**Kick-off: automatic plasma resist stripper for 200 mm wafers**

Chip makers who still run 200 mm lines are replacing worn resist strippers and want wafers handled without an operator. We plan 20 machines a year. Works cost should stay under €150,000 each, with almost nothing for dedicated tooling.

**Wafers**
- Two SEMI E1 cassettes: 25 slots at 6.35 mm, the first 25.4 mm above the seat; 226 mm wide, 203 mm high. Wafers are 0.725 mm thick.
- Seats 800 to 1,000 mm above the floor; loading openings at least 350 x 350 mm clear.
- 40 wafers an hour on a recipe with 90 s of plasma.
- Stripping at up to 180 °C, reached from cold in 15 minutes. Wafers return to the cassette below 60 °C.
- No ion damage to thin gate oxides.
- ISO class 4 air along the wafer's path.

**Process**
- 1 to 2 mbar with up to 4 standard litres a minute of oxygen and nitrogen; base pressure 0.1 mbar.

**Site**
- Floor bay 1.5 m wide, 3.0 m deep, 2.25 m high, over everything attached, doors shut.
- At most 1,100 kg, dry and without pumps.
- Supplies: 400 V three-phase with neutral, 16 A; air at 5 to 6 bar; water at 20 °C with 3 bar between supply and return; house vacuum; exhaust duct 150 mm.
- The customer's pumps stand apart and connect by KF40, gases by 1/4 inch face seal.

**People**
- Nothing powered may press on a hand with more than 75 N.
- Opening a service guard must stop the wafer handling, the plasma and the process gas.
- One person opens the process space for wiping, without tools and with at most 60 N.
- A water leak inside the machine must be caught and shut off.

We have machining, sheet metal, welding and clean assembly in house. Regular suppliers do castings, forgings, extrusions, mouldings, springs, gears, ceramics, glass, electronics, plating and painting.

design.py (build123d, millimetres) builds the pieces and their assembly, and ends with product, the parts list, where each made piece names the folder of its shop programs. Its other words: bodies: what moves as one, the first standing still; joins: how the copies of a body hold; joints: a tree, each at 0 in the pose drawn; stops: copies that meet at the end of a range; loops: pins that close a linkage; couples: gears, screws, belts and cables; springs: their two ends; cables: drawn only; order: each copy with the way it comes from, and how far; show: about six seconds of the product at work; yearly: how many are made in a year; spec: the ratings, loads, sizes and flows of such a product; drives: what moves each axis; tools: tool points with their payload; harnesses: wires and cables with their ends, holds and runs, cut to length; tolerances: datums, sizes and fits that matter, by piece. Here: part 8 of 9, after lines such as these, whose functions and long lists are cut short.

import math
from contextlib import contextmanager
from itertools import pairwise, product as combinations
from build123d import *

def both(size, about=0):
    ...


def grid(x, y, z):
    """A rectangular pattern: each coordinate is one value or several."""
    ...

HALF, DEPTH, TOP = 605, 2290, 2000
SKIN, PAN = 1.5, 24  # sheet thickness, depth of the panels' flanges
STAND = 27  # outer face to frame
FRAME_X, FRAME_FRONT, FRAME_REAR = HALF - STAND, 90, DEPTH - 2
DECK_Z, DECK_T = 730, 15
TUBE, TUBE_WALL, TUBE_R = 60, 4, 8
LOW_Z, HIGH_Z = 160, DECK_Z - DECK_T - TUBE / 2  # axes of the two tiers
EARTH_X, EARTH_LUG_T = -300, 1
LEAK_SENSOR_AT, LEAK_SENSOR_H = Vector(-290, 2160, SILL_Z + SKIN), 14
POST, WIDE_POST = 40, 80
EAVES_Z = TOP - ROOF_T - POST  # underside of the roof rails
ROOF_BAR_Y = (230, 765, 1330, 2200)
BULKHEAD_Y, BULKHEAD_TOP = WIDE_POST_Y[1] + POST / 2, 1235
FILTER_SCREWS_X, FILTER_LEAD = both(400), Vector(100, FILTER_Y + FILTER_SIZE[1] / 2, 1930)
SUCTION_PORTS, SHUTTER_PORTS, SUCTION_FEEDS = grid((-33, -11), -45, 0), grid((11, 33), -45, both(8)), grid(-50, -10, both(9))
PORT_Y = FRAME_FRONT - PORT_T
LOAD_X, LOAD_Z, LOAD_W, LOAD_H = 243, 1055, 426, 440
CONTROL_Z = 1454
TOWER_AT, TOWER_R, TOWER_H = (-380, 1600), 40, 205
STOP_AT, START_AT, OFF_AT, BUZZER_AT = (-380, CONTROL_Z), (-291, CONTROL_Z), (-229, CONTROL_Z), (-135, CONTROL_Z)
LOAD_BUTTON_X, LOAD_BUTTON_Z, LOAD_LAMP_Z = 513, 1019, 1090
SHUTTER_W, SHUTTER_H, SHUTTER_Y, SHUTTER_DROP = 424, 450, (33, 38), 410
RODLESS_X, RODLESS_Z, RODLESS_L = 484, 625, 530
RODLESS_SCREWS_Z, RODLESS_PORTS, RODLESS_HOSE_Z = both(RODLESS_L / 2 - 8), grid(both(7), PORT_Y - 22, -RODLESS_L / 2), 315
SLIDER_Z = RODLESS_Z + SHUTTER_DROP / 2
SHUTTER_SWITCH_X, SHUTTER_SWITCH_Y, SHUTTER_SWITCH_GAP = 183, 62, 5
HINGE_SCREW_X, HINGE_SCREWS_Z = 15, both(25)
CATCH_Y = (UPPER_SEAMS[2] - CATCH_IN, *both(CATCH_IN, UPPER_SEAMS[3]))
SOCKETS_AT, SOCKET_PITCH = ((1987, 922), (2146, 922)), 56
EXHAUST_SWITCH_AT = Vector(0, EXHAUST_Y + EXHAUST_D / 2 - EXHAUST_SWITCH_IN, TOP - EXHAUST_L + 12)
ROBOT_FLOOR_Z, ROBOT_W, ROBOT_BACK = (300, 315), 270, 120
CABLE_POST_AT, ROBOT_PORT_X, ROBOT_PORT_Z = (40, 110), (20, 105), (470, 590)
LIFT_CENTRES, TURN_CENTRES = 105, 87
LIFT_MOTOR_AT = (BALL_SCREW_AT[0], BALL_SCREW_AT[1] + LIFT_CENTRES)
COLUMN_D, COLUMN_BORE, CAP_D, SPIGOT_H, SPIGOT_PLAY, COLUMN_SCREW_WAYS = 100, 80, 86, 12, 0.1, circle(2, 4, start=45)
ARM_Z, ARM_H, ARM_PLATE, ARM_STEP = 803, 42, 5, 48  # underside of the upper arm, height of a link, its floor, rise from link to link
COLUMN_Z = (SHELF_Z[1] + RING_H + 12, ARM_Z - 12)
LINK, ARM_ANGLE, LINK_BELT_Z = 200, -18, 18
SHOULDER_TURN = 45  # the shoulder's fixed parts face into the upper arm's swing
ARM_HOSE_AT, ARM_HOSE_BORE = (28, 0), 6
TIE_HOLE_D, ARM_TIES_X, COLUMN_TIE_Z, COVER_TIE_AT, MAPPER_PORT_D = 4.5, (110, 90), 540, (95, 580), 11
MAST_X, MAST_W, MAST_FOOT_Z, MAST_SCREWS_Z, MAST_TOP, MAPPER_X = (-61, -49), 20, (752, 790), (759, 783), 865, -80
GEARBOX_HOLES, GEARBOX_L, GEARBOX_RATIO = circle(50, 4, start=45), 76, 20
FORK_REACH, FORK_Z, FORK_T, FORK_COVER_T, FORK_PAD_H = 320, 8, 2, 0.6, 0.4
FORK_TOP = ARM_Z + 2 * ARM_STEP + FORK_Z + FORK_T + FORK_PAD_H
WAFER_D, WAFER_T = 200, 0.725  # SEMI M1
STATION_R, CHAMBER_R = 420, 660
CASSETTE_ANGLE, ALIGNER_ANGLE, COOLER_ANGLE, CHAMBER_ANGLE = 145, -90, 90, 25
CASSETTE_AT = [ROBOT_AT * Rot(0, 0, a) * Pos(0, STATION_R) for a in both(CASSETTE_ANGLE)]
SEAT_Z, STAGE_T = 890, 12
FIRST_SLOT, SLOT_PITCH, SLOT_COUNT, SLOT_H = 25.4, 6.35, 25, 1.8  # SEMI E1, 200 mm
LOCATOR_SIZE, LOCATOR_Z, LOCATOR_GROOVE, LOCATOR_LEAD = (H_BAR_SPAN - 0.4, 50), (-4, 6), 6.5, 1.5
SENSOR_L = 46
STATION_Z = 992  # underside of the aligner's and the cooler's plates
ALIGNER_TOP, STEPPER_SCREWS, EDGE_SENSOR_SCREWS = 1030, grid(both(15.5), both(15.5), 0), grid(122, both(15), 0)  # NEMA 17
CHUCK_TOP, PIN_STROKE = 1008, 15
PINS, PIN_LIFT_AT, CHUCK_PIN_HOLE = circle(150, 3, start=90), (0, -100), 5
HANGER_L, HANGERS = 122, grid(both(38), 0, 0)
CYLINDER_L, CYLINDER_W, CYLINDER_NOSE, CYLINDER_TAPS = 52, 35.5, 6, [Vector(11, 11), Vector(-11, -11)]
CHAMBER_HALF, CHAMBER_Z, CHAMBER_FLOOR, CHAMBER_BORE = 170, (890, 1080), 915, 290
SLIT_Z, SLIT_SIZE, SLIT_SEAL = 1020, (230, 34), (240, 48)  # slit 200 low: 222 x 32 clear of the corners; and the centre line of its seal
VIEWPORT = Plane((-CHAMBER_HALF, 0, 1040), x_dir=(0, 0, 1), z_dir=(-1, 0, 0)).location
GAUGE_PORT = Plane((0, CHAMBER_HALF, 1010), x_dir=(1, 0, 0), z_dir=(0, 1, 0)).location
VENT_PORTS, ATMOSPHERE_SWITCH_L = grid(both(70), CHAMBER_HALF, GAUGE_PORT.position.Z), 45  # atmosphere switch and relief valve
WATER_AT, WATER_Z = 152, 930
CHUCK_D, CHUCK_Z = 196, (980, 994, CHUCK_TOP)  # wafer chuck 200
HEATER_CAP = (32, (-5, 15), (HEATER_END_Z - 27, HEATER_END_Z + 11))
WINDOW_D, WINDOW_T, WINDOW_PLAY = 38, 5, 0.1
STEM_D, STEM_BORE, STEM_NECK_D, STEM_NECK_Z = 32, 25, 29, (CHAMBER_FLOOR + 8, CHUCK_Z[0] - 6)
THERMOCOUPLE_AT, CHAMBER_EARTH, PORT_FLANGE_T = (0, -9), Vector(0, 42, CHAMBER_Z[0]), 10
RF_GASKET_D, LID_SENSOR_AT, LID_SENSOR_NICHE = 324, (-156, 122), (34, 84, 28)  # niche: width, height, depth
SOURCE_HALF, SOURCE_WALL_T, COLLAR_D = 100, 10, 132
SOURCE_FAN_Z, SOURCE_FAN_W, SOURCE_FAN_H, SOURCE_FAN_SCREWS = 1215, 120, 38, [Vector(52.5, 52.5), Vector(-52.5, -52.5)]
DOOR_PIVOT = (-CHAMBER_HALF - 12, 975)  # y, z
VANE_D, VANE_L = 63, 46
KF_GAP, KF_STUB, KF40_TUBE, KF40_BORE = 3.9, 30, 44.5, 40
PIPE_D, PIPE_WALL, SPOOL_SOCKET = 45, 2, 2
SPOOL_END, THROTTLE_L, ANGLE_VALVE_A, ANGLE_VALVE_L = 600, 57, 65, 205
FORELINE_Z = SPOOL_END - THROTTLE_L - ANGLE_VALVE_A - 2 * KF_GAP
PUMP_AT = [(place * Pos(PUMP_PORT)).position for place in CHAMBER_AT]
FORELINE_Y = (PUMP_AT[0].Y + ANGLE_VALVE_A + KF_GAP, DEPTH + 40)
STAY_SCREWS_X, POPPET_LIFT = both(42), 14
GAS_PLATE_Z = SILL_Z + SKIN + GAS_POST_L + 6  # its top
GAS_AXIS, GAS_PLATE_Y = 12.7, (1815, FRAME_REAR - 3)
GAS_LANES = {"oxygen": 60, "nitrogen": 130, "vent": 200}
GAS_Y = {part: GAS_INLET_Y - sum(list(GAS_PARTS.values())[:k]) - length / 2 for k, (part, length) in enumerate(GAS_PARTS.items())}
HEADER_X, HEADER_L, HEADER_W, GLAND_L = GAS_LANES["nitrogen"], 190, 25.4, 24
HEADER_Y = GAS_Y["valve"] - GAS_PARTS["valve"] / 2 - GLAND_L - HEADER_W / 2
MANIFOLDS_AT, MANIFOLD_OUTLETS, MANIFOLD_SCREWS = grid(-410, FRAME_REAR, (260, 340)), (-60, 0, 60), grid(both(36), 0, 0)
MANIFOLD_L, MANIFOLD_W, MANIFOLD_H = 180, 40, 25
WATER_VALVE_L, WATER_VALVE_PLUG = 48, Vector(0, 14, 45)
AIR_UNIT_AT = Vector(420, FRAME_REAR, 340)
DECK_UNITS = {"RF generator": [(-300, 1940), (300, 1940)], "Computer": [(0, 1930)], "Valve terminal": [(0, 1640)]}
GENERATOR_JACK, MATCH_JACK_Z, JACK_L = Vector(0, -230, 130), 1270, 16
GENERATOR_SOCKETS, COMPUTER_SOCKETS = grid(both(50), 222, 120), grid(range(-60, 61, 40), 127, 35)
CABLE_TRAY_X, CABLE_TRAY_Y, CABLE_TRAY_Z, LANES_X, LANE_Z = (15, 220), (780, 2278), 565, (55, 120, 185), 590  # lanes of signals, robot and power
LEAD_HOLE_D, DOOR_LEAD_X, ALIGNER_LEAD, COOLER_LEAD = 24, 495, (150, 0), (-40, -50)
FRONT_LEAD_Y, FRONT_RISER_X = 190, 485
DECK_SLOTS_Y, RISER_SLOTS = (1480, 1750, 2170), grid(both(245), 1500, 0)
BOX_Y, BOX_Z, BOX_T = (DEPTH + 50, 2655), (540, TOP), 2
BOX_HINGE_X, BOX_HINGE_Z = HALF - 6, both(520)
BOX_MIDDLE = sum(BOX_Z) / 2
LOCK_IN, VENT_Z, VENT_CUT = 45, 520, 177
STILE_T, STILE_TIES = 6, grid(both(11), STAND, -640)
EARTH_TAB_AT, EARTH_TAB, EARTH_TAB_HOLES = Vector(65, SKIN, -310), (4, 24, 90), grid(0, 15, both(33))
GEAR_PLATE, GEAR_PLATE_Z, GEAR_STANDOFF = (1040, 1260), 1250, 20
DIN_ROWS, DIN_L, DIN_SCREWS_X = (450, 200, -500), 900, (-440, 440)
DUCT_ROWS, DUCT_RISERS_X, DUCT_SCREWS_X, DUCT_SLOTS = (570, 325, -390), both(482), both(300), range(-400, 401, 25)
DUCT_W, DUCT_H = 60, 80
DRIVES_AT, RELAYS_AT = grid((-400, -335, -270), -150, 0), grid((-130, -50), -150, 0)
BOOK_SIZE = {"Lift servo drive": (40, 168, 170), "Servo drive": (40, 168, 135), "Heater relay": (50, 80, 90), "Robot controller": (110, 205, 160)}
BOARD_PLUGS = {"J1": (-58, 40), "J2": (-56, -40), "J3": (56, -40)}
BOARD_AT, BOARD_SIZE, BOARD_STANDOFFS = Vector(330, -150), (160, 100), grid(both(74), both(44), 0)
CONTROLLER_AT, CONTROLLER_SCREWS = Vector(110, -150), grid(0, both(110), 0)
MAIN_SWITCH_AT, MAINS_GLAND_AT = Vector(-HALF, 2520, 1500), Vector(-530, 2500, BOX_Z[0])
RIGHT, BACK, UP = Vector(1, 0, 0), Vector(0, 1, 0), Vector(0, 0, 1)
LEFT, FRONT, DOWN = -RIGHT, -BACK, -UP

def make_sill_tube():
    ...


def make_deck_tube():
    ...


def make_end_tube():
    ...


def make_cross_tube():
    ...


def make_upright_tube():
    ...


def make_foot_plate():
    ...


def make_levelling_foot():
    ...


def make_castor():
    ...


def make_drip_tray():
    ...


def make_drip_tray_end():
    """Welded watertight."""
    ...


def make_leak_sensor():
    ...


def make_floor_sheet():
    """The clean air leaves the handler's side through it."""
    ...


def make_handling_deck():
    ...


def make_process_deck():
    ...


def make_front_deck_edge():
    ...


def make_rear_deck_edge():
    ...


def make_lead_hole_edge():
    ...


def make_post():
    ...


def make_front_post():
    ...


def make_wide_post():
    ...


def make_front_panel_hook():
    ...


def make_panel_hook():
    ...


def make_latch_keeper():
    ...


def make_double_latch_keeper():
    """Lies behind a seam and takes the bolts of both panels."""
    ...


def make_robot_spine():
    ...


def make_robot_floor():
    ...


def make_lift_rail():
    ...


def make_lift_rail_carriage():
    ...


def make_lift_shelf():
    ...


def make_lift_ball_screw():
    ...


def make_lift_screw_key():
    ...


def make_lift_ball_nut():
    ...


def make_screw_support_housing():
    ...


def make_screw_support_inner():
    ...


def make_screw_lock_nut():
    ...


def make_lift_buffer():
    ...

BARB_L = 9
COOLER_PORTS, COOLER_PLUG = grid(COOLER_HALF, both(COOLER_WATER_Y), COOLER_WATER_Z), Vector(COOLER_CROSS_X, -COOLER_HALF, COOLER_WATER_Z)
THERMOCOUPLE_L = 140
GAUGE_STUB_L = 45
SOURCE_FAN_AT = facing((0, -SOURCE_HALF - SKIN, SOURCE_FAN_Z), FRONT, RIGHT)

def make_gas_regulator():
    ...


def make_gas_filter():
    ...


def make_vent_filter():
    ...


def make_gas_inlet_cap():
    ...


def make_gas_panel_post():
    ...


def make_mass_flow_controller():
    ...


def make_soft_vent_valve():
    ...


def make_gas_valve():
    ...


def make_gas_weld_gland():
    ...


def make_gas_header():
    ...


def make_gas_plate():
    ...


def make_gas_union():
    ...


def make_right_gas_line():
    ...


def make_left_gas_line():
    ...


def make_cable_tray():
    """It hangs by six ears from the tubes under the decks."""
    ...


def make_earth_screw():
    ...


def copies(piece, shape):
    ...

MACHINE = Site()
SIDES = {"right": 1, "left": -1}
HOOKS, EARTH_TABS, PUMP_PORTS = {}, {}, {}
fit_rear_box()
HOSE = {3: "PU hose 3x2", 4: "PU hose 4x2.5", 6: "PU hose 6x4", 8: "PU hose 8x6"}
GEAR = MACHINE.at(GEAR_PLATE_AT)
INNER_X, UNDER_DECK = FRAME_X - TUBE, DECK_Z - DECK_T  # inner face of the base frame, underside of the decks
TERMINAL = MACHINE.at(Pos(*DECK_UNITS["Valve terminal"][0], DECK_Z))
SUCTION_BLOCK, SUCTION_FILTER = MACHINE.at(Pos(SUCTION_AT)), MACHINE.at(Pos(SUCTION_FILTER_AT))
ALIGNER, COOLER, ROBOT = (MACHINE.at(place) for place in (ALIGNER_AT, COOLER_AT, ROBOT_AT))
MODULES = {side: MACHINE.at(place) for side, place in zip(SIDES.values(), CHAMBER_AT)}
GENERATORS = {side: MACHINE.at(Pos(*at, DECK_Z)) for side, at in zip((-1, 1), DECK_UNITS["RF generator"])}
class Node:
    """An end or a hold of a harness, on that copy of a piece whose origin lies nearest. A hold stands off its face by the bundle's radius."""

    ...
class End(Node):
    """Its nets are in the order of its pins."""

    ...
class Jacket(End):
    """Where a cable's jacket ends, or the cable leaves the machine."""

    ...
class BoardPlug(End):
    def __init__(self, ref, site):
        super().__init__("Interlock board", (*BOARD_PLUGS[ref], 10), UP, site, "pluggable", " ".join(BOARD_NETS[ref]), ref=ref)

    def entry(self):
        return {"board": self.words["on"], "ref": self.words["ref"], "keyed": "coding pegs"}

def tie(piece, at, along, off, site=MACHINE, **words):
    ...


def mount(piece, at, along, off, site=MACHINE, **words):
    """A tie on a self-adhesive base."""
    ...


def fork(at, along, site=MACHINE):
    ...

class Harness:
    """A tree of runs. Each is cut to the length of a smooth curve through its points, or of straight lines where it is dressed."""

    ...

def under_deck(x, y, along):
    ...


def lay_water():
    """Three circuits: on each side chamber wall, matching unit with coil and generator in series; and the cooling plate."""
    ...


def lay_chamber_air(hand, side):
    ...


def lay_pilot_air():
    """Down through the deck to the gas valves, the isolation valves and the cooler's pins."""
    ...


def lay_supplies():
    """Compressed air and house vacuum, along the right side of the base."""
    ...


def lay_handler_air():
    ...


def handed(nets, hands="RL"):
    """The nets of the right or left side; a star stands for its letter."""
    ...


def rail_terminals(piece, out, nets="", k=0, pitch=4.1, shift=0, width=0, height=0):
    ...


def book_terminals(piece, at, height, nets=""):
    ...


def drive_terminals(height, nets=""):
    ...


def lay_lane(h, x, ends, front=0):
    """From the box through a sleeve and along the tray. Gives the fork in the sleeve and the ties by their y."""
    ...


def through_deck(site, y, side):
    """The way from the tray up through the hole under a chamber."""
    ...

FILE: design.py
def lay_chamber_signals(h, block, guards, ties, slot, gas, side):
    site, hand, generator = MODULES[side], "R" if side > 0 else "L", GENERATORS[side]
    top = h.run(ties[1400], *through_deck(site, THERMOCOUPLE_AT[1], side), cover="ties")
    wall = h.run(top, site.point((-60, 10, 835)), site.point((-150, 50, 860)), mount("Chamber body", (-CHAMBER_HALF, 65, 925), UP, LEFT, site))
    rear = h.run(top, site.point((-20, 25, 805)), mount("Process deck", (-70, 190, DECK_Z), BACK, UP, site))
    vented = h.run(rear, site.point((-72, 275, 900)), End("Atmosphere switch", VENT_PORTS[0] + BACK * ATMOSPHERE_SWITCH_L, BACK, site, "lead"))
    h.cable("2x0.25 cable", guards, vented, f"+24V {hand}_ATMOSPHERE", 0.02)
    vane_out, pump = Vector(0, 1, -1).normalized(), PUMP_AT[side < 0]
    for kind, nets, amps, *way in (
        ("4x0.25 screened thermocouple cable", "*TEMP+ *TEMP- *LIMIT+ *LIMIT-", 0, top, End("Chuck thermocouple", (*THERMOCOUPLE_AT, CHUCK_Z[1] - THERMOCOUPLE_L), DOWN, site, "lead")),
        ("3x0.25 cable", "+24V *PINS_HIGH - *PINS_LOW", 0.02, top, End("Pin cylinder body", (10, PIN_LIFT_AT[1] + CYLINDER_W / 2, CHAMBER_Z[0] - HANGER_L + 26), BACK, site, "M8 4")),
        ("3x0.25 cable", "+24V *SLIT_OPEN *SLIT_SHUT", 0.02, top, site.point((35, -30, 850)), mount("Chamber body", (130, -55, CHAMBER_Z[0]), RIGHT, DOWN, site), site.point((195, -95, 900)),
         End("Vane actuator body", Vector(CHAMBER_HALF + 35, *DOOR_PIVOT) + vane_out * VANE_D / 2, vane_out, site, "lead")),
        ("4x0.25 cable", "+24V *LID_SHUT 0V *LID", 0.05, wall, site.point((-176, 102, 975)), site.point((-163, 119, 1005)), End("Lid sensor", (*LID_SENSOR_AT, CHAMBER_Z[1] - SENSOR_L), DOWN, site, "lead")),
        ("4x0.25 screened cable", "+24V *ENDPOINT 0V *PLASMA", 0.05, wall, site.point((-215, 50, 975)), site.point((-285, 15, 1005)), End("Endpoint sensor", (0, 0, 50), UP, site.at(VIEWPORT), "M8 4")),
        ("4x0.25 screened cable", "*PRESSURE *VACUUM - +24V 0V", 0.05, rear, site.point((-30, 370, 850)),
         site.point((0, 412, 970)), End("Capacitance gauge", (0, 0, GAUGE_STUB_L + KF_GAP + 115), UP, site.at(GAUGE_PORT), "D-sub 9", row=RIGHT)),
        ("4x0.25 screened cable", "+24V *THROTTLE_SET 0V *THROTTLE", 0.6, ties[1100], (LANES_X[0] + 50 * side, 1025, 625), (0.8 * pump.X, 1015, 610),
         End("Throttle valve body", (pump.X, pump.Y - 150, SPOOL_END - KF_GAP - THROTTLE_L / 2), FRONT, by="M12 4", keyed="labels")),
        ("4x0.25 screened cable", "*RF_OK *RF_SET *RF_POWER - 0V", 0.02, slot, generator.point((-120 * side, 305, 85)), generator.point((-30 - 20 * side, 300, 115)),
         End("RF generator", GENERATOR_SOCKETS[0], BACK, generator, "D-sub 9", row=RIGHT)),
    ):
        h.cable(kind, block, h.run(*way), handed(nets, hand), amps)
    for name, lane in (("O2", "oxygen"), ("N2", "nitrogen")):
        socket = Vector(side * GAS_LANES[lane], GAS_Y["controller"], GAS_PLATE_Z + 128)
        end = h.run(gas, (0.8 * socket.X, socket.Y - 32, gas.at.Z), End("Mass flow controller", socket, UP, by="D-sub 9", row=BACK, keyed="labels"))
        h.cable("4x0.25 screened cable", block, end, handed(f"- *{name}_FLOW *{name}_SET 0V - - +24V", hand), 0.2)


def lay_service_signals(h, block, guards, ties, slot):
    valves = "0V COOLER_PINS " + handed("*SLIT *PINS *PUMP *VENT *O2 *N2 *GAS_OK")
    h.cable("18x0.25 cable", block, h.run(ties[1900], (50, 1800, 640), (40, 1755, 715), End("Valve terminal", (40, 40, 20), BACK, TERMINAL, "D-sub 25", row=RIGHT)), valves, 0.6)
    air = h.run(ties[2200], (120, 2140, 640), under_deck(330, 2150, RIGHT), (430, 2200, 630), mount("Utility sheet", (443, FRAME_REAR, 500), DOWN, FRONT),
                End("Air service unit", AIR_UNIT_AT + Vector(23, -9, 25), UP, by="M8 4"))
    h.cable("4x0.25 cable", block, air, "+24V DOORS 0V AIR", 0.2)
    wet = h.run(ties[2200], (-10, 2140, 640), under_deck(-250, 2120, LEFT), cover="ties")
    drop = h.run(wet, (-400, 2140, 600), fork((-385, 2150, 400), DOWN), cover="ties")
    pipe = mount("Foreline tube", (PUMP_AT[1].X + PIPE_D / 2, LEAK_SENSOR_AT.Y, FORELINE_Z), DOWN, RIGHT)
    leak = h.run(wet, (-305, 2145, 640), pipe, End("Leak sensor", LEAK_SENSOR_AT + UP * LEAK_SENSOR_H, UP, by="lead"))
    h.cable("3x0.25 cable", guards, leak, "+24V 0V DRY", 0.25)
    inlet = h.run(wet, (-370, 2190, 630), mount("Utility sheet", (-420, FRAME_REAR, 540), DOWN, FRONT), (-415, 2232, 435),
                  End("Water inlet valve", MANIFOLDS_AT[1] + WATER_VALVE_PLUG, FRONT, by="M8 3"))
    h.cable("2x0.25 cable", guards, inlet, "DRY 0V", 0.2)
    riser = [mount("Rear sheet", (0, FRAME_REAR, z), UP, FRONT) for z in (950, 1400, 1830)]
    draught = h.run(slot, *riser, End("Exhaust switch", EXHAUST_SWITCH_AT + BACK * SENSOR_L, BACK, by="M8 4", after="@rear roof"))
    h.cable("4x0.25 cable", guards, draught, "+24V DOORS 0V DOORS_SHUT")
    for hand, x in zip("RL", MANIFOLD_OUTLETS[::-1]):
        h.cable("2x0.25 cable", block, h.run(drop, End("Flow switch", MANIFOLDS_AT[0] + Vector(x, -MANIFOLD_W - 45, 11), UP, by="lead")), f"+24V {hand}_WATER", 0.02)
    corner = h.run(slot, mount("Rear sheet", (300, FRAME_REAR, 770), RIGHT, FRONT), (460, 2250, 750), mount("Process deck", (480, 2150, DECK_Z), FRONT, UP))
    for k, (y, z) in enumerate(SOCKETS_AT):  # the cap of the free socket bridges the stop circuit
        socket = h.run(corner, (480, y / 2 + 1030, 800), (520, y, z - 20), End("Pendant socket", (HALF - 18, y, z), LEFT, by="lead"))
        h.cable("8x0.25 screened cable", block, socket, f"+24V 0V PENDANT_A PENDANT_B STOP_A{k} STOP_A{k + 1} STOP_B{k} STOP_B{k + 1}")


def lay_door_signals(h, block, ties, fronts, corners):
    """The switches are in series, by bridges on the terminals."""
    for first, side in ((0, 1), (3, -1)):
        rear = h.run(ties[1400], (LANES_X[0] + 70 * side, 1340, 640), under_deck(side * 390, 1340, RIGHT * side))
        for k, (start, y, toward) in enumerate(zip((fronts[side], rear, rear), CATCH_Y, (-20, 20, -20)), first):
            way = (side * (DOOR_LEAD_X - 25), y + toward, 675), (side * DOOR_LEAD_X, y, UNDER_DECK + 5)
            switch = h.run(start, *way, End("Door interlock switch", (side * (FRAME_X - 25), y, DECK_Z + 14), LEFT * side, by="M8 4", keyed="labels"))
            h.cable("4x0.25 cable", block, switch, f"DOOR_A{k} DOOR_A{k + 1} DOOR_B{k} DOOR_B{k + 1}", 0.05)
    for k, side in enumerate((1, -1)):
        x = side * SHUTTER_SWITCH_X
        switch = End("Shutter interlock switch", (x, SHUTTER_SWITCH_Y + SENSOR_L, SLIDER_Z), BACK, by="M8 4", keyed="labels")
        h.run(corners[side], *up_through(MACHINE, (x, FRONT_LEAD_Y), (0, 1)), switch)
        h.cable("4x0.25 cable", block, switch, f"SHUTTER_A{k} SHUTTER_A{k + 1} SHUTTER_B{k} SHUTTER_B{k + 1}", 0.05)


def up_through(site, at, toward):
    """Points of a way that comes from one side under the deck and rises through a hole."""
    hole = Vector(site.point((*at, UNDER_DECK)))
    return hole + Vector(toward).normalized() * 45 + DOWN * 45, hole, hole + UP * DECK_T


def lay_handler_signals(h, block, ties, fronts, corners):
    valves = h.run(ties[900], (130, 820, 620), (330, 795, 650), (390, 795, DECK_Z - 8), mount("Wide post", (505, BULKHEAD_Y - POST, 950), UP, FRONT), (490, 855, 1110), (455, 872, 1135),
                   End("Suction valve block", (0, -10, 18), UP, SUCTION_BLOCK, "M12 8"))
    h.cable("8x0.25 cable", block, valves, "FORK_SUCTION +24V ALIGNER_SUCTION FORK_HOLDS ALIGNER_HOLDS R_SHUTTER 0V L_SHUTTER", 0.3)
    rise = h.run(fronts[1], *up_through(ALIGNER, ALIGNER_LEAD, (-1, 1)), fork((*ALIGNER_LEAD, 800), UP, ALIGNER))
    for (x, z), plug, nets, amps in (((21, -36), "M12 4", COIL_NETS, 1.5), ((18, -56), "M8 4", COUNT_NETS, 0.05)):
        motor = h.run(rise, ALIGNER.point((125, 0, STATION_Z + z - 30)), End("Aligner motor housing", (x, 0, STATION_Z + z), RIGHT, ALIGNER, plug))
        h.cable("4x0.25 screened cable", block, motor, nets, amps)
    h.cable("4x0.25 cable", block, h.run(rise, ALIGNER.point((190, 0, 1000)), End("Edge sensor", (134, 0, ALIGNER_TOP), RIGHT, ALIGNER, "M8 4")), "+24V EDGE 0V NOTCH")
    pins = End("Pin cylinder body", (-10, PIN_LIFT_AT[1] + CYLINDER_W / 2, STATION_Z - HANGER_L + 26), BACK, COOLER, "M8 4")
    h.cable("3x0.25 cable", block, h.run(fronts[-1], *up_through(COOLER, COOLER_LEAD, (1, 1)), COOLER.point((-18, -28, 870)), pins), "+24V COOLER_HIGH - COOLER_LOW", 0.02)
    for hand, side, place in zip("RL", (1, -1), CASSETTE_AT):
        stage = MACHINE.at(place)
        sensor = h.run(corners[side], *up_through(stage, (0, 0), (0, 1)), End("Cassette sensor", (0, 0, SEAT_Z + LOCATOR_Z[0] - SENSOR_L), DOWN, stage, "M8 4"))
        h.cable("3x0.25 cable", block, sensor, f"+24V - 0V {hand}_CASSETTE", 0.02)
        reeds = h.run(corners[side], (side * 420, 200, 600), mount("Port plate", (side * RODLESS_X, FRAME_FRONT, 420), DOWN, BACK), (side * RODLESS_X, FRAME_FRONT + 20, RODLESS_HOSE_Z + 15),
                      (side * RODLESS_X, FRAME_FRONT + 2, RODLESS_HOSE_Z - 5), End("Shutter cylinder", (side * RODLESS_X, PORT_Y - 10, RODLESS_Z - RODLESS_L / 2), DOWN, by="M8 4"))
        h.cable("3x0.25 cable", block, reeds, handed("+24V *SHUTTER_HIGH - *SHUTTER_LOW", hand), 0.02)


def lay_front_signals(h, block, corners, computer):
    """Up the back of the port plate."""
    def control(piece, at, depth):
        end = End(piece, (at[0], depth, at[1]), BACK, by={"Buzzer": "M8 3", "Signal light body": "M12 5"}.get(piece, "solder"), row=RIGHT)
        if end.words["by"] == "solder":  # on the bench
            end.words["after"] = end.words["on"]
        return end
    tops = {}
    for hand, side in zip("RL", (1, -1)):
        x = side * LOAD_BUTTON_X
        low = h.run(corners[side], *up_through(MACHINE, (side * DOOR_LEAD_X, FRONT_LEAD_Y), (-side, 1)), mount("Port plate", (side * FRONT_RISER_X, FRAME_FRONT, 940), UP, BACK), cover="ties")
        for piece, z, depth, nets in (("Push button body", LOAD_BUTTON_Z, 30, "+24V *LOAD"), ("Load lamp", LOAD_LAMP_Z, 28, "*LOAD_LAMP 0V")):
            h.cable("2x0.25 cable", block, h.run(low, (x, FRAME_FRONT + 25, LOAD_Z - 30), (x, PORT_Y, LOAD_Z), control(piece, (x, z), depth)), handed(nets, hand), 0.02)
        tops[side] = h.run(low, mount("Port plate", (side * FRONT_RISER_X, FRAME_FRONT, 1240), UP, BACK), mount("Port plate", (side * 400, FRAME_FRONT, 1320), LEFT * side, BACK), cover="ties")
    inner = h.run(tops[-1], mount("Port plate", (START_AT[0] - 20, FRAME_FRONT, 1320), RIGHT, BACK))
    for piece, at, depth, nets in (("Stop button body", STOP_AT, 46, "STOP_A2 STOP_A3 STOP_B2 STOP_B3"), ("Push button body", START_AT, 30, "START0 START1"), ("Push button body", OFF_AT, 30, "STOP_A3 STOP_A4 STOP_B3 STOP_B4"),
                                   ("Buzzer", BUZZER_AT, 0, "BUZZER 0V"), ("Signal light body", (TOWER_AT[0], TOWER_AT[1] + TOWER_H / 2), 0, f"{TOWER_NETS} 0V")):
        start = inner if at[0] > START_AT[0] else tops[-1]
        h.cable(f"{len(nets.split())}x0.25 cable", block, h.run(start, ((at[0] + start.at.X) / 2 + 40, 125, at[1] - 50), control(piece, at, depth)), nets)
    supply, data = (h.run(tops[1], (x + 15, 125, CONTROL_Z - 45), End("Touch panel housing", (x, 55, CONTROL_Z), BACK, by=plug, row=RIGHT)) for x, plug in ((320, "pluggable 5.08 2"), (270, "RJ45")))
    h.cable("2x0.75 cable", block, supply, "+24V 0V", 1)
    h.cable("Cat6", computer, data)


COIL_NETS, COUNT_NETS, TOWER_NETS = "COIL_A+ COIL_A- COIL_B+ COIL_B-", "COUNT_5V COUNT_A COUNT_0V COUNT_B", "RED AMBER GREEN BLUE"
SIGNAL_BLOCKS, TRAY_TIES_Y = range(-125, 126, 50), (2200, 1900, 1700, 1400, 1100, 900)


def lay_signals():
    """Gives the terminals' field side, block by block."""
    h, blocks = Harness("Signal cables", "@gear plate"), [rail_terminals("Signal terminal group", FRONT, shift=x, width=50) for x in SIGNAL_BLOCKS]
    sleeve, ties = lay_lane(h, LANES_X[0], blocks)
    slot = h.run(ties[2200], (45, 2125, 650), fork((20, DECK_SLOTS_Y[2], DECK_Z + 5), UP), cover="ties")
    gas = h.run(ties[1900], (15, 1835, 620), (-25, 1840, 570), fork((-15, 1930, 542), BACK), cover="ties")
    for block, side in zip(blocks, (1, -1)):
        lay_chamber_signals(h, block, blocks[3], ties, slot, gas, side)
    lay_service_signals(h, blocks[2], blocks[3], ties, slot)
    desk = MACHINE.at(Pos(*DECK_UNITS["Computer"][0], DECK_Z))
    supply, screen, bus = (h.run(slot, desk.point(at + Vector(-0.3 * at.X, 65, 8)), End("Computer", at, BACK, desk, plug, row=RIGHT, keyed="labels"))
                           for at, plug in zip(COMPUTER_SOCKETS[1:], ("pluggable 5.08 2", "RJ45", "RJ45")))
    h.cable("2x0.75 cable", blocks[2], supply, "+24V 0V", 2)
    port = End("Robot controller", CONTROLLER_AT + Vector(0, -BOOK_SIZE["Robot controller"][1] / 2, 100), FRONT, GEAR, "RJ45", row=RIGHT)
    h.run(port, GEAR.point((40, DIN_ROWS[2], 95)), sleeve)
    h.cable("Cat6", bus, port)
    fronts = {side: h.run(ties[900], (LANES_X[0] + 70 * side, 825, 620), (side * 230, 775, 675), under_deck(side * 290, 690, FRONT), cover="ties") for side in (1, -1)}
    corners = {side: h.run(fronts[side], under_deck(side * 290, 380, FRONT), cover="ties") for side in (1, -1)}
    lay_door_signals(h, blocks[3], ties, fronts, corners)
    lay_handler_signals(h, blocks[4], ties, fronts, corners)
    lay_front_signals(h, blocks[5], corners, screen)
    return blocks

def lay_power():
    h = Harness("Power cables", "@gear plate")
    block, fans = (rail_terminals("Power terminal group", FRONT, pitch=5.2, shift=shift, width=width) for shift, width in ((35, 90), (-50, 60)))
    earth = rail_terminals("Earth terminal group", FRONT, pitch=6.2)
    ties = lay_lane(h, LANES_X[2], [block, earth], 1400)[1]
    slot = h.run(ties[2200], (160, 2125, 640), fork((100, DECK_SLOTS_Y[2], DECK_Z + 5), UP))
    lugs = [h.run(ties[2200], (235, 2160, 615), End("End tube", (-EARTH_X, FRAME_REAR - TUBE, HIGH_Z), DOWN, by="ring M5", row=FRONT))]
    for hand, side in zip("RL", (1, -1)):
        site, generator = MODULES[side], GENERATORS[side]
        inlet = h.run(slot, generator.point((-100 * side, 320, 70)), generator.point((50 - 30 * side, 322, 112)), End("RF generator", GENERATOR_SOCKETS[1], BACK, generator, "C19", row=RIGHT))
        h.cable("3x1.5 cable", block, inlet, f"{hand}_RF_L 1N PE", 7)
        top = h.run(ties[1400], *through_deck(site, 12, side), cover="ties")
        heater = h.run(top, End("Heater terminal cap", (0, sum(HEATER_CAP[1]) / 2, HEATER_CAP[2][0]), DOWN, site, "lead"))
        h.cable("3x1.5 silicone cable", block, heater, handed("*HEATER *HEAT_N PE", hand), 4.3)
        lugs.append(h.run(top, site.point((45, 35, 855)), End("Chamber body", CHAMBER_EARTH, RIGHT, site, "ring M5", row=DOWN)))
    for lug in lugs:
        h.bond(earth, lug, 6)
    x = FILTER_LEAD.X
    way = [mount("Rear sheet", (x, FRAME_REAR, z), UP, FRONT) for z in (950, 1400, 1850)] + [mount("Roof bar", (x, y + 12, EAVES_Z), FRONT, DOWN) for y in ROOF_BAR_Y[:1:-1]]
    h.cable("3x1.5 cable", block, h.run(slot, *way, (x, BULKHEAD_Y, FILTER_LEAD.Z), End("Fan filter box", FILTER_LEAD, BACK, by="M12 power 3")), "STEADY_L 1N PE", 0.6)
    for side in (1, -1):  # along the hinges to the doors and their fans
        fan = Vector(side * BOX_HINGE_X / 2, BOX_Y[1] - 45, BOX_MIDDLE - VENT_Z + 62.5)
        floor = [mount("Box floor", (x, 2450, BOX_Z[0] + BOX_T), RIGHT * side, UP) for x in ((470,) if side > 0 else (200, -300))]
        tab, inward = EARTH_TABS[side], RIGHT * side
        eye, thread = (p + inward * EARTH_TAB[0] / 2 for p in EARTH_TAB_HOLES)
        stile = Vector(side * (BOX_HINGE_X - HINGE_SCREW_X + STILE_TIES[0].X), BOX_Y[1] - STAND - STILE_T, BOX_MIDDLE + STILE_TIES[0].Z)
        fixed = h.run(fans, *floor, (side * 540, 2560, 560), tie("Box stile", stile, UP, FRONT))
        door = h.run(fixed, (side * 530, 2610, 780), tie("Door earth tab", eye, UP, inward, tab), slack=30, cover="spiral")
        h.bond(fans, h.run(door, End("Door earth tab", thread, DOWN, tab, "ring M5", row=inward)), 2.5)
        h.cable("2x1.5 cable", fans, h.run(door, (side * 430, fan.Y + 20, 1010), End("Box filter fan", fan, UP, by="lead")), "STEADY_L 1N", 0.1)


def lay_rf(hand, side):
    """The two cables hang in a bow, which gives as the lid opens."""
    site, generator, back = MODULES[side], GENERATORS[side], SOURCE_HALF + 120
    Harness(f"{hand.title()} RF cable", "@utility sheet").line(
        "RG-400 coax", End("RF generator", GENERATOR_JACK + FRONT * JACK_L, FRONT, generator, "mould"), generator.point((0, -330, 240)), site.point((0, 350, 1220)),
        End("RF matching unit", (0, back + JACK_L, MATCH_JACK_Z), BACK, site, "mould"))
    Harness(f"{hand.title()} tuning cable", "@utility sheet").line(
        "8x0.25 screened cable", End("RF generator", GENERATOR_JACK + LEFT * 55 * side, FRONT, generator, "D-sub 15", row=RIGHT), generator.point((-55 * side, -340, 240)), site.point((-50 * side, 360, 1220)),
        End("RF matching unit", (-50 * side, back, MATCH_JACK_Z), BACK, site, "D-sub 15", row=RIGHT), nets=handed("*MATCH_24V *MATCH_0V *TUNE *LOAD_CAP *TUNE_AT *LOAD_AT *BIAS *TUNED", hand[0].upper()))
    Harness(f"{hand.title()} source fan lead", "@utility sheet").line(
        "2x0.25 cable", End("Source fan", (SOURCE_FAN_W / 2, 0, 12), RIGHT, site.at(SOURCE_FAN_AT), "lead"), site.point((SOURCE_HALF + 2, -SOURCE_HALF - 4, SOURCE_FAN_Z)),
        *[mount("Source shield", (SOURCE_HALF + SKIN, y, SOURCE_FAN_Z), BACK, RIGHT, site) for y in (-60, 70)], *[site.point((x, y, SOURCE_FAN_Z)) for x, y in ((112, 140), (135, 180))],
        End("RF matching unit", (80, 205, SOURCE_FAN_Z), RIGHT, site, "M8 4"), nets=handed("*MATCH_24V - *MATCH_0V", hand[0].upper()), amps=0.4)


def lay_robot():
    """The turn motor's cables roll in a loop beside the shelf. Those of the column hang in a loop under it, and twist along its axis."""
    h, drives, (x, y) = Harness("Robot cables", "@gear plate"), drive_terminals(105), CABLE_POST_AT
    sleeve, ties = lay_lane(h, LANES_X[1], [])
    gather = fork((DRIVES_AT[2].X, DUCT_ROWS[2] - 30, 105), FRONT, GEAR)
    for end in drives:
        h.run(end, gather)
    h.run(gather, (LANES_X[1] + 40, 2430, LANE_Z + 50), sleeve, cover="ties")
    last, over, wall = ties[900], (LANES_X[1] - 20, CABLE_TRAY_Y[0], CABLE_TRAY_Z + 9), ROBOT_BACK + 2
    lift = h.run(last, over, ROBOT.point((55, wall, 510)), ROBOT.point((10, 88, 425)), End("Lift motor housing", (LIFT_MOTOR_AT[0] + 9, LIFT_MOTOR_AT[1] + 36, 375), RIGHT, ROBOT, "lead"))
    side = h.run(last, over, ROBOT.point((75, wall, 560)), ROBOT.point((62, 80, 610)), ROBOT.point((100, 85, 650)), tie("Robot cover", (ROBOT_W / 2, *COVER_TIE_AT), DOWN, LEFT, ROBOT))
    turn = h.run(side, *[ROBOT.point(p) for p in ((128, 95, 450), (127, 40, 392), (118, -20, 440))], End("Servo motor housing", (TURN_CENTRES + 6, -25, 506), Vector(1, 0, -2).normalized(), ROBOT, "lead"))
    post = h.run(last, over, ROBOT.point((60, wall, 520)), tie("Hanger post", (x, y - 6, 425), DOWN, FRONT, ROBOT))
    loop = [ROBOT.point(p) for p in ((x, y - 16, 290), (x / 2, y / 2 - 8, 238), (0, 0, 290), (0, 0, 420))]
    column = h.run(post, *loop, tie("Robot column", (-COLUMN_BORE / 2, 0, COLUMN_TIE_Z), UP, RIGHT, ROBOT, after="Robot column-1"))
    cap, upper = ROBOT.at(Rot(0, 0, ARM_ANGLE + SHOULDER_TURN)), ROBOT.at(Pos(0, 0, ARM_Z) * Rot(0, 0, ARM_ANGLE))
    reach = h.run(column, End("Servo motor housing", (0, 24, COLUMN_Z[1] - GEARBOX_L - 69.2), DOWN, cap, "lead"))
    for axis, drive_end, motor in zip(("LIFT", "TURN", "REACH"), drives, (lift, turn, reach)):
        kind, brake, amps = ("6x0.5 screened cable", "BRAKE+ BRAKE-", 2.8) if motor is lift else ("4x0.25 screened robot cable", "", 0.9)
        h.cable(kind, drive_end, motor, handed(f"*U *V *W PE {brake}", [axis]), amps)
        h.cable("4x0.14 screened robot cable", drive_end, motor, handed("*5V *0V *DATA+ *DATA-", [axis]))
    controller, port = book_terminals("Robot controller", CONTROLLER_AT, 130), sum(MAST_FOOT_Z) / 2
    h.run(controller, GEAR.point((0, DIN_ROWS[2], 100)), sleeve)
    mapper = h.run(column, mount("Robot column", (-COLUMN_BORE / 2, 0, port - 70), UP, RIGHT, ROBOT, after="Robot column-1"),
                   *[ROBOT.point(p) for p in ((-35, 0, port - 20), (-52, 0, port), (MAPPER_X, 0, port + 25))], End("Mapping sensor", (MAPPER_X, 0, MAST_TOP - 26), DOWN, ROBOT, "M5 3"))
    h.cable("3x0.14 robot cable", controller, mapper, "MAP_24V MAP_0V MAP", 0.05)
    fore = upper.at(Pos(LINK, 0, ARM_STEP) * Rot(0, 0, 180 - 2 * ARM_ANGLE))
    barb = h.run(column, cap.point((32, 0, 620)), cap.point((*ARM_HOSE_AT, COLUMN_Z[1] - 5)), cap.point((*ARM_HOSE_AT, ARM_Z + 22)), upper.point((30, 16, 33)),
                 tie("Upper arm floor", (ARM_TIES_X[0], 0, ARM_PLATE), RIGHT, UP, upper, after="Upper arm floor-1"), *[upper.point(p) for p in ((LINK - 14, 0, 7), (LINK, 0, 20), (LINK, 0, ARM_STEP + 21))], fore.point((12, 0, 33)),
                 tie("Forearm floor", (ARM_TIES_X[1], 0, ARM_PLATE), RIGHT, UP, fore, after="Forearm floor-1"), fore.point((LINK - 14, 0, 7)), fore.point((LINK, 0, 20)), End("Hose barb", (LINK, 0, ARM_STEP - BARB_L), DOWN, fore, after="Hose barb-1"))
    valve = End("Suction valve block", SUCTION_PORTS[0], FRONT, SUCTION_BLOCK)
    h.run(valve, (380, 790, 980), (275, 770, DECK_Z), (200, 760, 620), ROBOT.point((70, wall, 520)), post)
    h.cable(HOSE[3], valve, barb)


def lay_ducts(h, ends, riser, height):
    """Each end's wires enter the nearest duct by the slot before it. Gives the last fork of each duct."""
    x, onward = DUCT_RISERS_X[riser], (RIGHT, LEFT)[riser]
    tee, lasts = fork((x, DUCT_ROWS[1] - 35, height), BACK, GEAR), []
    for row in DUCT_ROWS:
        slots = {end: min(DUCT_SLOTS, key=lambda slot: abs(slot + end.at.X)) for end in ends if row == min(DUCT_ROWS, key=lambda y: abs(y + GEAR_PLATE_Z - end.at.Z))}
        forks = {slot: fork(Vector(slot, row, height) - onward * 12, onward, GEAR) for slot in sorted(set(slots.values()), reverse=bool(riser))[:-1]}
        h.run(tee, GEAR.point((x, row, height)), next(iter(forks.values())), dressed=True, **{} if row == DUCT_ROWS[1] else {"in": f"Riser duct-{riser + 1}"})
        lasts.append(h.run(*forks.values(), dressed=True))
        for end, slot in slots.items():
            outside = row + math.copysign(DUCT_W / 2 + 6, end.at.Z - GEAR_PLATE_Z - row)
            h.run(forks.get(slot, lasts[-1]), *[GEAR.point((slot, y, height)) for y in (row, outside)], end.place() + end.way * 10, end, dressed=True)
    return lasts


def lay_mains():
    """Main switch, breaker, filter and two contactors in series, and six branches; that of the 24 V supply and the fans stays on at an emergency stop."""
    def phases(stage):
        return f"{stage}L1 {stage}L2 {stage}L3"

    def through(piece, above, below, k=0, pitch=12):
        return [rail_terminals(piece, out, nets, k, pitch) for out, nets in ((BACK, above), (FRONT, below))]
    h, (x, y, floor) = Harness("Mains wiring", "@gear plate"), MAINS_GLAND_AT
    ends = [rail_terminals("Earth terminal group", BACK, "PE"), *through("Main breaker", phases(1), phases(2), pitch=18), *through("Mains filter", f"{phases(2)} N PE", f"{phases(3)} 1N"),
            *through("Contactor", phases(3), phases(4)), *through("Contactor", phases(4), phases(5), 1)]
    for k, nets in enumerate(zip("5L1 5L2 5L3 3L3".split(), "R_RF_L L_RF_L DRIVE_L STEADY_L".split())):
        ends += through("Branch breaker", *nets, k)
    for k, (phase, hand) in enumerate((("5L2", "R"), ("5L1", "L"))):
        ends += through("Heater breaker", f"{phase} 1N", handed("*HEAT_L *HEAT_N", hand), k, 18)
    ends += [rail_terminals("Power supply", FRONT, "STEADY_L 1N PE", pitch=8), rail_terminals("Temperature limiter", BACK, handed("*HEAT_L *HEAT_SAFE"), pitch=5, shift=-11, width=22),
             rail_terminals("Power terminal group", BACK, handed("*RF_L *HEATER *HEAT_N") + " STEADY_L 1N PE", pitch=5.2), *drive_terminals(30, "DRIVE_L 1N PE"),
             *[book_terminals("Heater relay", at, 30, handed("*HEAT_SAFE *HEATER", hand)) for hand, at in zip("RL", RELAYS_AT)]]
    top, _, bottom = lay_ducts(h, ends, 0, 30)
    jacket, cores = Jacket((x, y, floor + 120), UP), fork((x, y, floor + 170), UP)
    h.line("5x2.5 cable", Jacket((x, y, floor - 120), UP, "open"), Node("gland", MACHINE, (x, y, floor - 15), UP, "by", "Mains gland"), jacket, nets="L1 L2 L3 N PE", amps=12)
    switch = [End("Main switch", MAIN_SWITCH_AT + RIGHT * 45 + out * 10, out, by="ferrule", nets=nets, row=RIGHT, pitch=8) for out, nets in ((DOWN, phases("")), (UP, phases(1)))]
    h.run(jacket, cores, mount("Box back", (BOX_T - HALF, MAIN_SWITCH_AT.Y, 1150), UP, RIGHT), switch[0])
    h.run(cores, (x + 15, y - 20, floor + 250), GEAR.point((420, DUCT_ROWS[2], 70)), rest := mount("Wiring duct", (330, DUCT_ROWS[2], 2), LEFT, UP, GEAR), slack=40)  # earth lets go last
    h.run(rest, bottom)
    h.run(switch[1], mount("Box back", (BOX_T - HALF, MAIN_SWITCH_AT.Y - 40, 1700), UP, RIGHT), GEAR.point((500, DUCT_ROWS[0], 30)), mount("Wiring duct", (380, DUCT_ROWS[0], 2), LEFT, UP, GEAR), top, cover="ties")
    branches = {net: (1.5, amps) for nets, amps in (("R_RF_L L_RF_L", 7), (handed("*HEAT_L *HEAT_SAFE *HEATER *HEAT_N"), 4.3), ("DRIVE_L", 4.6), ("STEADY_L", 3)) for net in nets.split()}
    h.link([jacket, *switch, *ends], "black", (4, 12), branches | {net: (2.5, 12) for net in jacket.nets} | {"PE": (2.5, 0), "N": (2.5, 8), "1N": (2.5, 8)})


def lay_controls(field):
    """The first safety relay holds the contactors and feeds the second. This, with the doors shut, releases air, gas and RF, and through the third, with the shutters shut, torque and the aligner's 24 V."""
    h, board = Harness("Control wiring", "@gear plate"), GEAR.at(Pos(BOARD_AT + UP * 11.6))
    ends = [rail_terminals("Power supply", BACK, "24V_BUS 0V_BUS", pitch=8), rail_terminals("Temperature limiter", BACK, handed("*LIMIT+ *LIMIT-") + " 24V_PLC 0V", shift=11, width=22)]
    for piece, rows in (
        ("PLC", ["24V_PLC 0V STEP DIRECTION NOTCH AIR POWER_ON DOORS DOORS_SHUT DRY"]),
        ("PLC digital module", ["24V_PLC 0V " + handed("*SLIT *PINS *PUMP *VENT *O2 *N2 *HEAT *PINS_HIGH *PINS_LOW *SLIT_OPEN *SLIT_SHUT *LID_SHUT *PLASMA *ATMOSPHERE"),
                                f"24V_PLC 0V {TOWER_NETS} BUZZER COOLER_PINS FORK_SUCTION ALIGNER_SUCTION COOLER_HIGH COOLER_LOW FORK_HOLDS ALIGNER_HOLDS "
                                + handed("*SHUTTER *LOAD_LAMP *SHUTTER_HIGH *SHUTTER_LOW *LOAD *CASSETTE")]),
        ("PLC analogue module", [handed("*PRESSURE *ENDPOINT *THROTTLE *O2_FLOW *N2_FLOW *RF_POWER *THROTTLE_SET *O2_SET *N2_SET *RF_SET", hand) for hand in "RL"] + [handed("*TEMP+ *TEMP-") + " EDGE"]),
        ("Safety relay", ["+24V 0V STOP_A0 STOP_A4 STOP_B0 STOP_B4 START0 START3 POWER_ON", "POWER_ON 0V DOOR_A0 DOOR_A6 DOOR_B0 DOOR_B6 DOORS GUARD_A GUARD_B",
                          "DOORS 0V SHUTTER_A0 SHUTTER_A2 SHUTTER_B0 SHUTTER_B2 GUARD_A GUARD_B TORQUE_A TORQUE_B 24V_MOTION 24V_ALIGNER"]),
        ("Stepper drive", [f"24V_ALIGNER 0V STEP DIRECTION {COIL_NETS} {COUNT_NETS}"]),
    ):
        ends += [rail_terminals(piece, BACK, nets, k) for k, nets in enumerate(rows)]
    ends += [rail_terminals("Contactor", BACK, f"POWER_ON 0V START{k + 1} START{k + 2}", k, 8, height=40) for k in (0, 1)]
    ends += drive_terminals(60, "24V_MOTION 0V TORQUE_A TORQUE_B") + [book_terminals("Heater relay", at, 60, f"{hand}_HEAT 0V") for hand, at in zip("RL", RELAYS_AT)]
    ends += [book_terminals("Robot controller", CONTROLLER_AT, 45, "24V_MOTION 0V PENDANT_A PENDANT_B")] + [BoardPlug(ref, board) for ref in BOARD_PLUGS]
    wanted = {net for end in ends for net in end.nets} - {"+24V", "0V"} | {"STOP_A2", "STOP_B2"}  # the supplies are bridged along the terminals
    blocks = [rail_terminals("Signal terminal group", BACK, " ".join(net for net in dict.fromkeys(block.nets) if net in wanted), shift=x, width=50) for x, block in zip(SIGNAL_BLOCKS, field)]
    blocks[3].nets += "24V_BUS 0V_BUS +24V 24V_PLC 24V_MOTION 0V".split()
    lay_ducts(h, blocks + ends, 1, 55)
    h.link(blocks + ends, "blue", (0.5, 0.1), {"24V_BUS": (4, 13), "0V_BUS": (4, 13), "+24V": (0.75, 1), "24V_PLC": (0.75, 2), "24V_MOTION": (0.75, 2.7), "0V": (0.75, 5),
                                           "24V_ALIGNER": (0.75, 1.5), "POWER_ON": (0.75, 1), "DOORS": (0.5, 0.4)})


def lay_fieldbus():
    """Patch leads from the robot controller to the logic controller, and from drive to drive."""
    def socket(piece, at, k):
        _, tall, depth = BOOK_SIZE[piece]
        return End(piece, at + Vector(0, 0.3 * k * tall, depth - 6), UP, GEAR, "RJ45", row=RIGHT, keyed="labels")
    units = [("Robot controller", CONTROLLER_AT), ("Servo drive", DRIVES_AT[2]), ("Servo drive", DRIVES_AT[1]), ("Lift servo drive", DRIVES_AT[0])]
    for k, (first, second) in enumerate(pairwise(units), 1):
        middle = (first[1] + second[1]) / 2
        way = [GEAR.point(middle + Vector(0, 25, 235))]
        if first is units[0]:  # down to the plate, past the heater relays
            way = [GEAR.point(first[1] + Vector(-75, 20, 215)), mount("Gear plate", middle + BACK * 110, LEFT, UP, GEAR), GEAR.point(second[1] + Vector(65, 65, 190))]
        Harness(f"Drive bus {k}", "@gear plate").line("Cat6", socket(*first, 0), *way, socket(*second, 1))
    Harness("Logic bus", "@gear plate").line("Cat6", socket(*units[0], 1), GEAR.point((80, -10, 215)), *[mount("Gear plate", (x, 60, 0), LEFT, UP, GEAR) for x in (-40, -160, -280)],
                                             End("PLC", (-350, DIN_ROWS[1] - 50, 30), FRONT, GEAR, "RJ45", row=RIGHT))


lay_water()
for chamber in SIDES.items():
    lay_chamber_air(*chamber)
    lay_rf(*chamber)
lay_pilot_air()
lay_supplies()
lay_handler_air()
lay_mains()
lay_power()
lay_robot()
lay_controls(lay_signals())
lay_fieldbus()




def reach_to(radius):
    """The reach joint's angle that puts the wafer's centre at a radius."""
    return round(math.degrees(math.asin((radius - FORK_REACH) / (2 * LINK))) - ARM_ANGLE, 2)


def lift_to(height):
    return round(height - FORK_TOP, 2)


SHOW_SLOT = 16
SHOW = [
    {"move": {"right shutter": SHUTTER_DROP, "left shutter": SHUTTER_DROP}, "seconds": 0.5},
    {"move": {"right shutter": 0, "left shutter": 0, "right robot door": 100, "right chamber door": 100}, "seconds": 0.5},
    {"move": {"turn": CASSETTE_ANGLE, "lift": lift_to(SEAT_Z + FIRST_SLOT + SHOW_SLOT * SLOT_PITCH - WAFER_T / 2)}, "seconds": 0.6},
    {"move": {"reach": reach_to(STATION_R)}, "seconds": 0.3},
    {"move": {"reach": 0}, "seconds": 0.3},
    {"move": {"turn": ALIGNER_ANGLE, "lift": lift_to(ALIGNER_TOP + 3)}, "seconds": 0.8},
    {"move": {"reach": reach_to(STATION_R), "aligner": 180}, "seconds": 0.4},
    {"move": {"reach": 0}, "seconds": 0.2},
    {"move": {"turn": -CHAMBER_ANGLE, "lift": lift_to(CHUCK_TOP - 1 + PIN_STROKE + 0.2), "right slit door": 90}, "seconds": 0.6},
    {"move": {"reach": reach_to(CHAMBER_R)}, "seconds": 0.4},
    {"move": {"right pins": PIN_STROKE, "left isolation valve": POPPET_LIFT, "left throttle": 60}, "seconds": 0.4},
    {"move": {"right pins": 0}, "seconds": 0.3},
    {"move": {"reach": 0}, "seconds": 0.4},
    {"move": {"right slit door": 0, "turn": COOLER_ANGLE}, "seconds": 0.5},
    {"move": {"reach": reach_to(STATION_R)}, "seconds": 0.2},
    {"move": {"cooler pins": PIN_STROKE}, "seconds": 0.4},
]

FLOWS = [{"of": "water", "bar": 4, "in": COOLER.point(COOLER_PORTS[0]), "out": COOLER.point(COOLER_PORTS[1]), "bore": 5}]
for (chamber, chamber_side), pump_place in zip(SIDES.items(), PUMP_AT):
    module, valve = MODULES[chamber_side], f"{chamber} isolation valve"
    room, (water_in, water_out) = module.point((0, 0, SLIT_Z + 20)), map(module.point, grid(both(WATER_AT), CHAMBER_HALF, WATER_Z))
    FLOWS += [
        {"of": "water", "bar": 4, "in": water_in, "out": water_out, "bore": 5},
        {"of": "oxygen", "bar": 1, "in": [chamber_side * HEADER_X, HEADER_Y, GAS_PLATE_Z + GAS_AXIS], "out": room, "bore": 2},
        {"of": "oxygen", "bar": 1, "in": room, "out": [pump_place.X, FORELINE_Y[1] - 5, FORELINE_Z], "open": {valve: POPPET_LIFT, f"{chamber} throttle": 90}, "shut": {valve: 0}, "bore": 5}]


def seal_faces(*points, place=0.05):
    """A piece that seats on the first of its faces, each named by a point on it."""
    return {"general": "ISO 2768-mK", "datums": [list(points[0])], "features": [{"at": list(p), "place": place, "ra": 0.8} for p in points]}


LID_LAND = (0, CHAMBER_HALF - 3, CHAMBER_Z[1])
SLIT_LAND = (0, -CHAMBER_HALF, SLIT_Z + SLIT_SIZE[1] / 2 + 2)
TOLERANCES = {
    "Chamber body": seal_faces(LID_LAND, SLIT_LAND, (STEM_D, 0, CHAMBER_Z[0])),
    "Chamber lid": seal_faces(LID_LAND),
    "Slit door": seal_faces(SLIT_LAND),
    "Chuck plate": seal_faces((STEM_D, 0, CHUCK_Z[1]), (0, 0, CHUCK_TOP)),
    "Viewport window": seal_faces((0, 0, 0), (0, 0, WINDOW_T), place=0.03),
}

if __name__ == "__main__":
    assembly = Compound(children=[
        *copies("Sill tube", make_sill_tube()),  # Sill tube
        *copies("End tube", make_end_tube()),  # End tube
        *copies("Cross tube", make_cross_tube()),  # Cross tube
        *copies("Floor sheet", make_floor_sheet()),  # Floor sheet
        *copies("Foot plate", make_foot_plate()),  # Foot plate
        *copies("Upright tube", make_upright_tube()),  # Upright tube
        *copies("Deck tube", make_deck_tube()),  # Deck tube
        *copies("Drip tray", make_drip_tray()),  # Drip tray
        *copies("Drip tray end", make_drip_tray_end()),  # Drip tray end
        *copies("Gas panel post", make_gas_panel_post()),  # Gas panel post
        *copies("Cable tray", make_cable_tray()),  # Cable tray
        *copies("Earth screw", make_earth_screw()),  # Earth screw
        *copies("Double latch keeper", make_double_latch_keeper()),  # Double latch keeper
        *copies("Latch keeper", make_latch_keeper()),  # Latch keeper
        *copies("Panel hook", make_panel_hook()),  # Panel hook
        *copies("Front panel hook", make_front_panel_hook()),  # Front panel hook
        *copies("Levelling foot", make_levelling_foot()),  # Levelling foot
        *copies("Castor", make_castor()),  # Castor
        *copies("Leak sensor", make_leak_sensor()),  # Leak sensor
        *copies("Gas plate", make_gas_plate()),  # Gas plate
        *copies("Gas header", make_gas_header()),  # Gas header
        *copies("Gas weld gland", make_gas_weld_gland()),  # Gas weld gland
        *copies("Gas valve", make_gas_valve()),  # Gas valve
        *copies("Mass flow controller", make_mass_flow_controller()),  # Mass flow controller
        *copies("Soft vent valve", make_soft_vent_valve()),  # Soft vent valve
        *copies("Gas filter", make_gas_filter()),  # Gas filter
        *copies("Vent filter", make_vent_filter()),  # Vent filter
        *copies("Gas regulator", make_gas_regulator()),  # Gas regulator
        *copies("Gas inlet cap", make_gas_inlet_cap()),  # Gas inlet cap
        *copies("Right gas line", make_right_gas_line()),  # Right gas line
        *copies("Gas union", make_gas_union()),  # Gas union
        *copies("Left gas line", make_left_gas_line()),  # Left gas line
        *copies("Handling deck", make_handling_deck()),  # Handling deck
        *copies("Front post", make_front_post()),  # Front post
        *copies("Wide post", make_wide_post()),  # Wide post
        *copies("Process deck", make_process_deck()),  # Process deck
        *copies("Front deck edge", make_front_deck_edge()),  # Front deck edge
        *copies("Rear deck edge", make_rear_deck_edge()),  # Rear deck edge
        *copies("Lead hole edge", make_lead_hole_edge()),  # Lead hole edge
        *copies("Post", make_post()),  # Post
        *copies("Robot floor", make_robot_floor()),  # Robot floor
        *copies("Robot spine", make_robot_spine()),  # Robot spine
        *copies("Lift rail", make_lift_rail()),  # Lift rail
        *copies("Lift rail carriage", make_lift_rail_carriage()),  # Lift rail carriage
        *copies("Screw support housing", make_screw_support_housing()),  # Screw support housing
        *copies("Screw support inner", make_screw_support_inner()),  # Screw support inner
        *copies("Lift ball screw", make_lift_ball_screw()),  # Lift ball screw
        *copies("Lift ball nut", make_lift_ball_nut()),  # Lift ball nut
        *copies("Screw lock nut", make_screw_lock_nut()),  # Screw lock nut
        *copies("Lift screw key", make_lift_screw_key()),  # Lift screw key
        *copies("Lift buffer", make_lift_buffer()),  # Lift buffer
        *copies("Lift shelf", make_lift_shelf()),  # Lift shelf
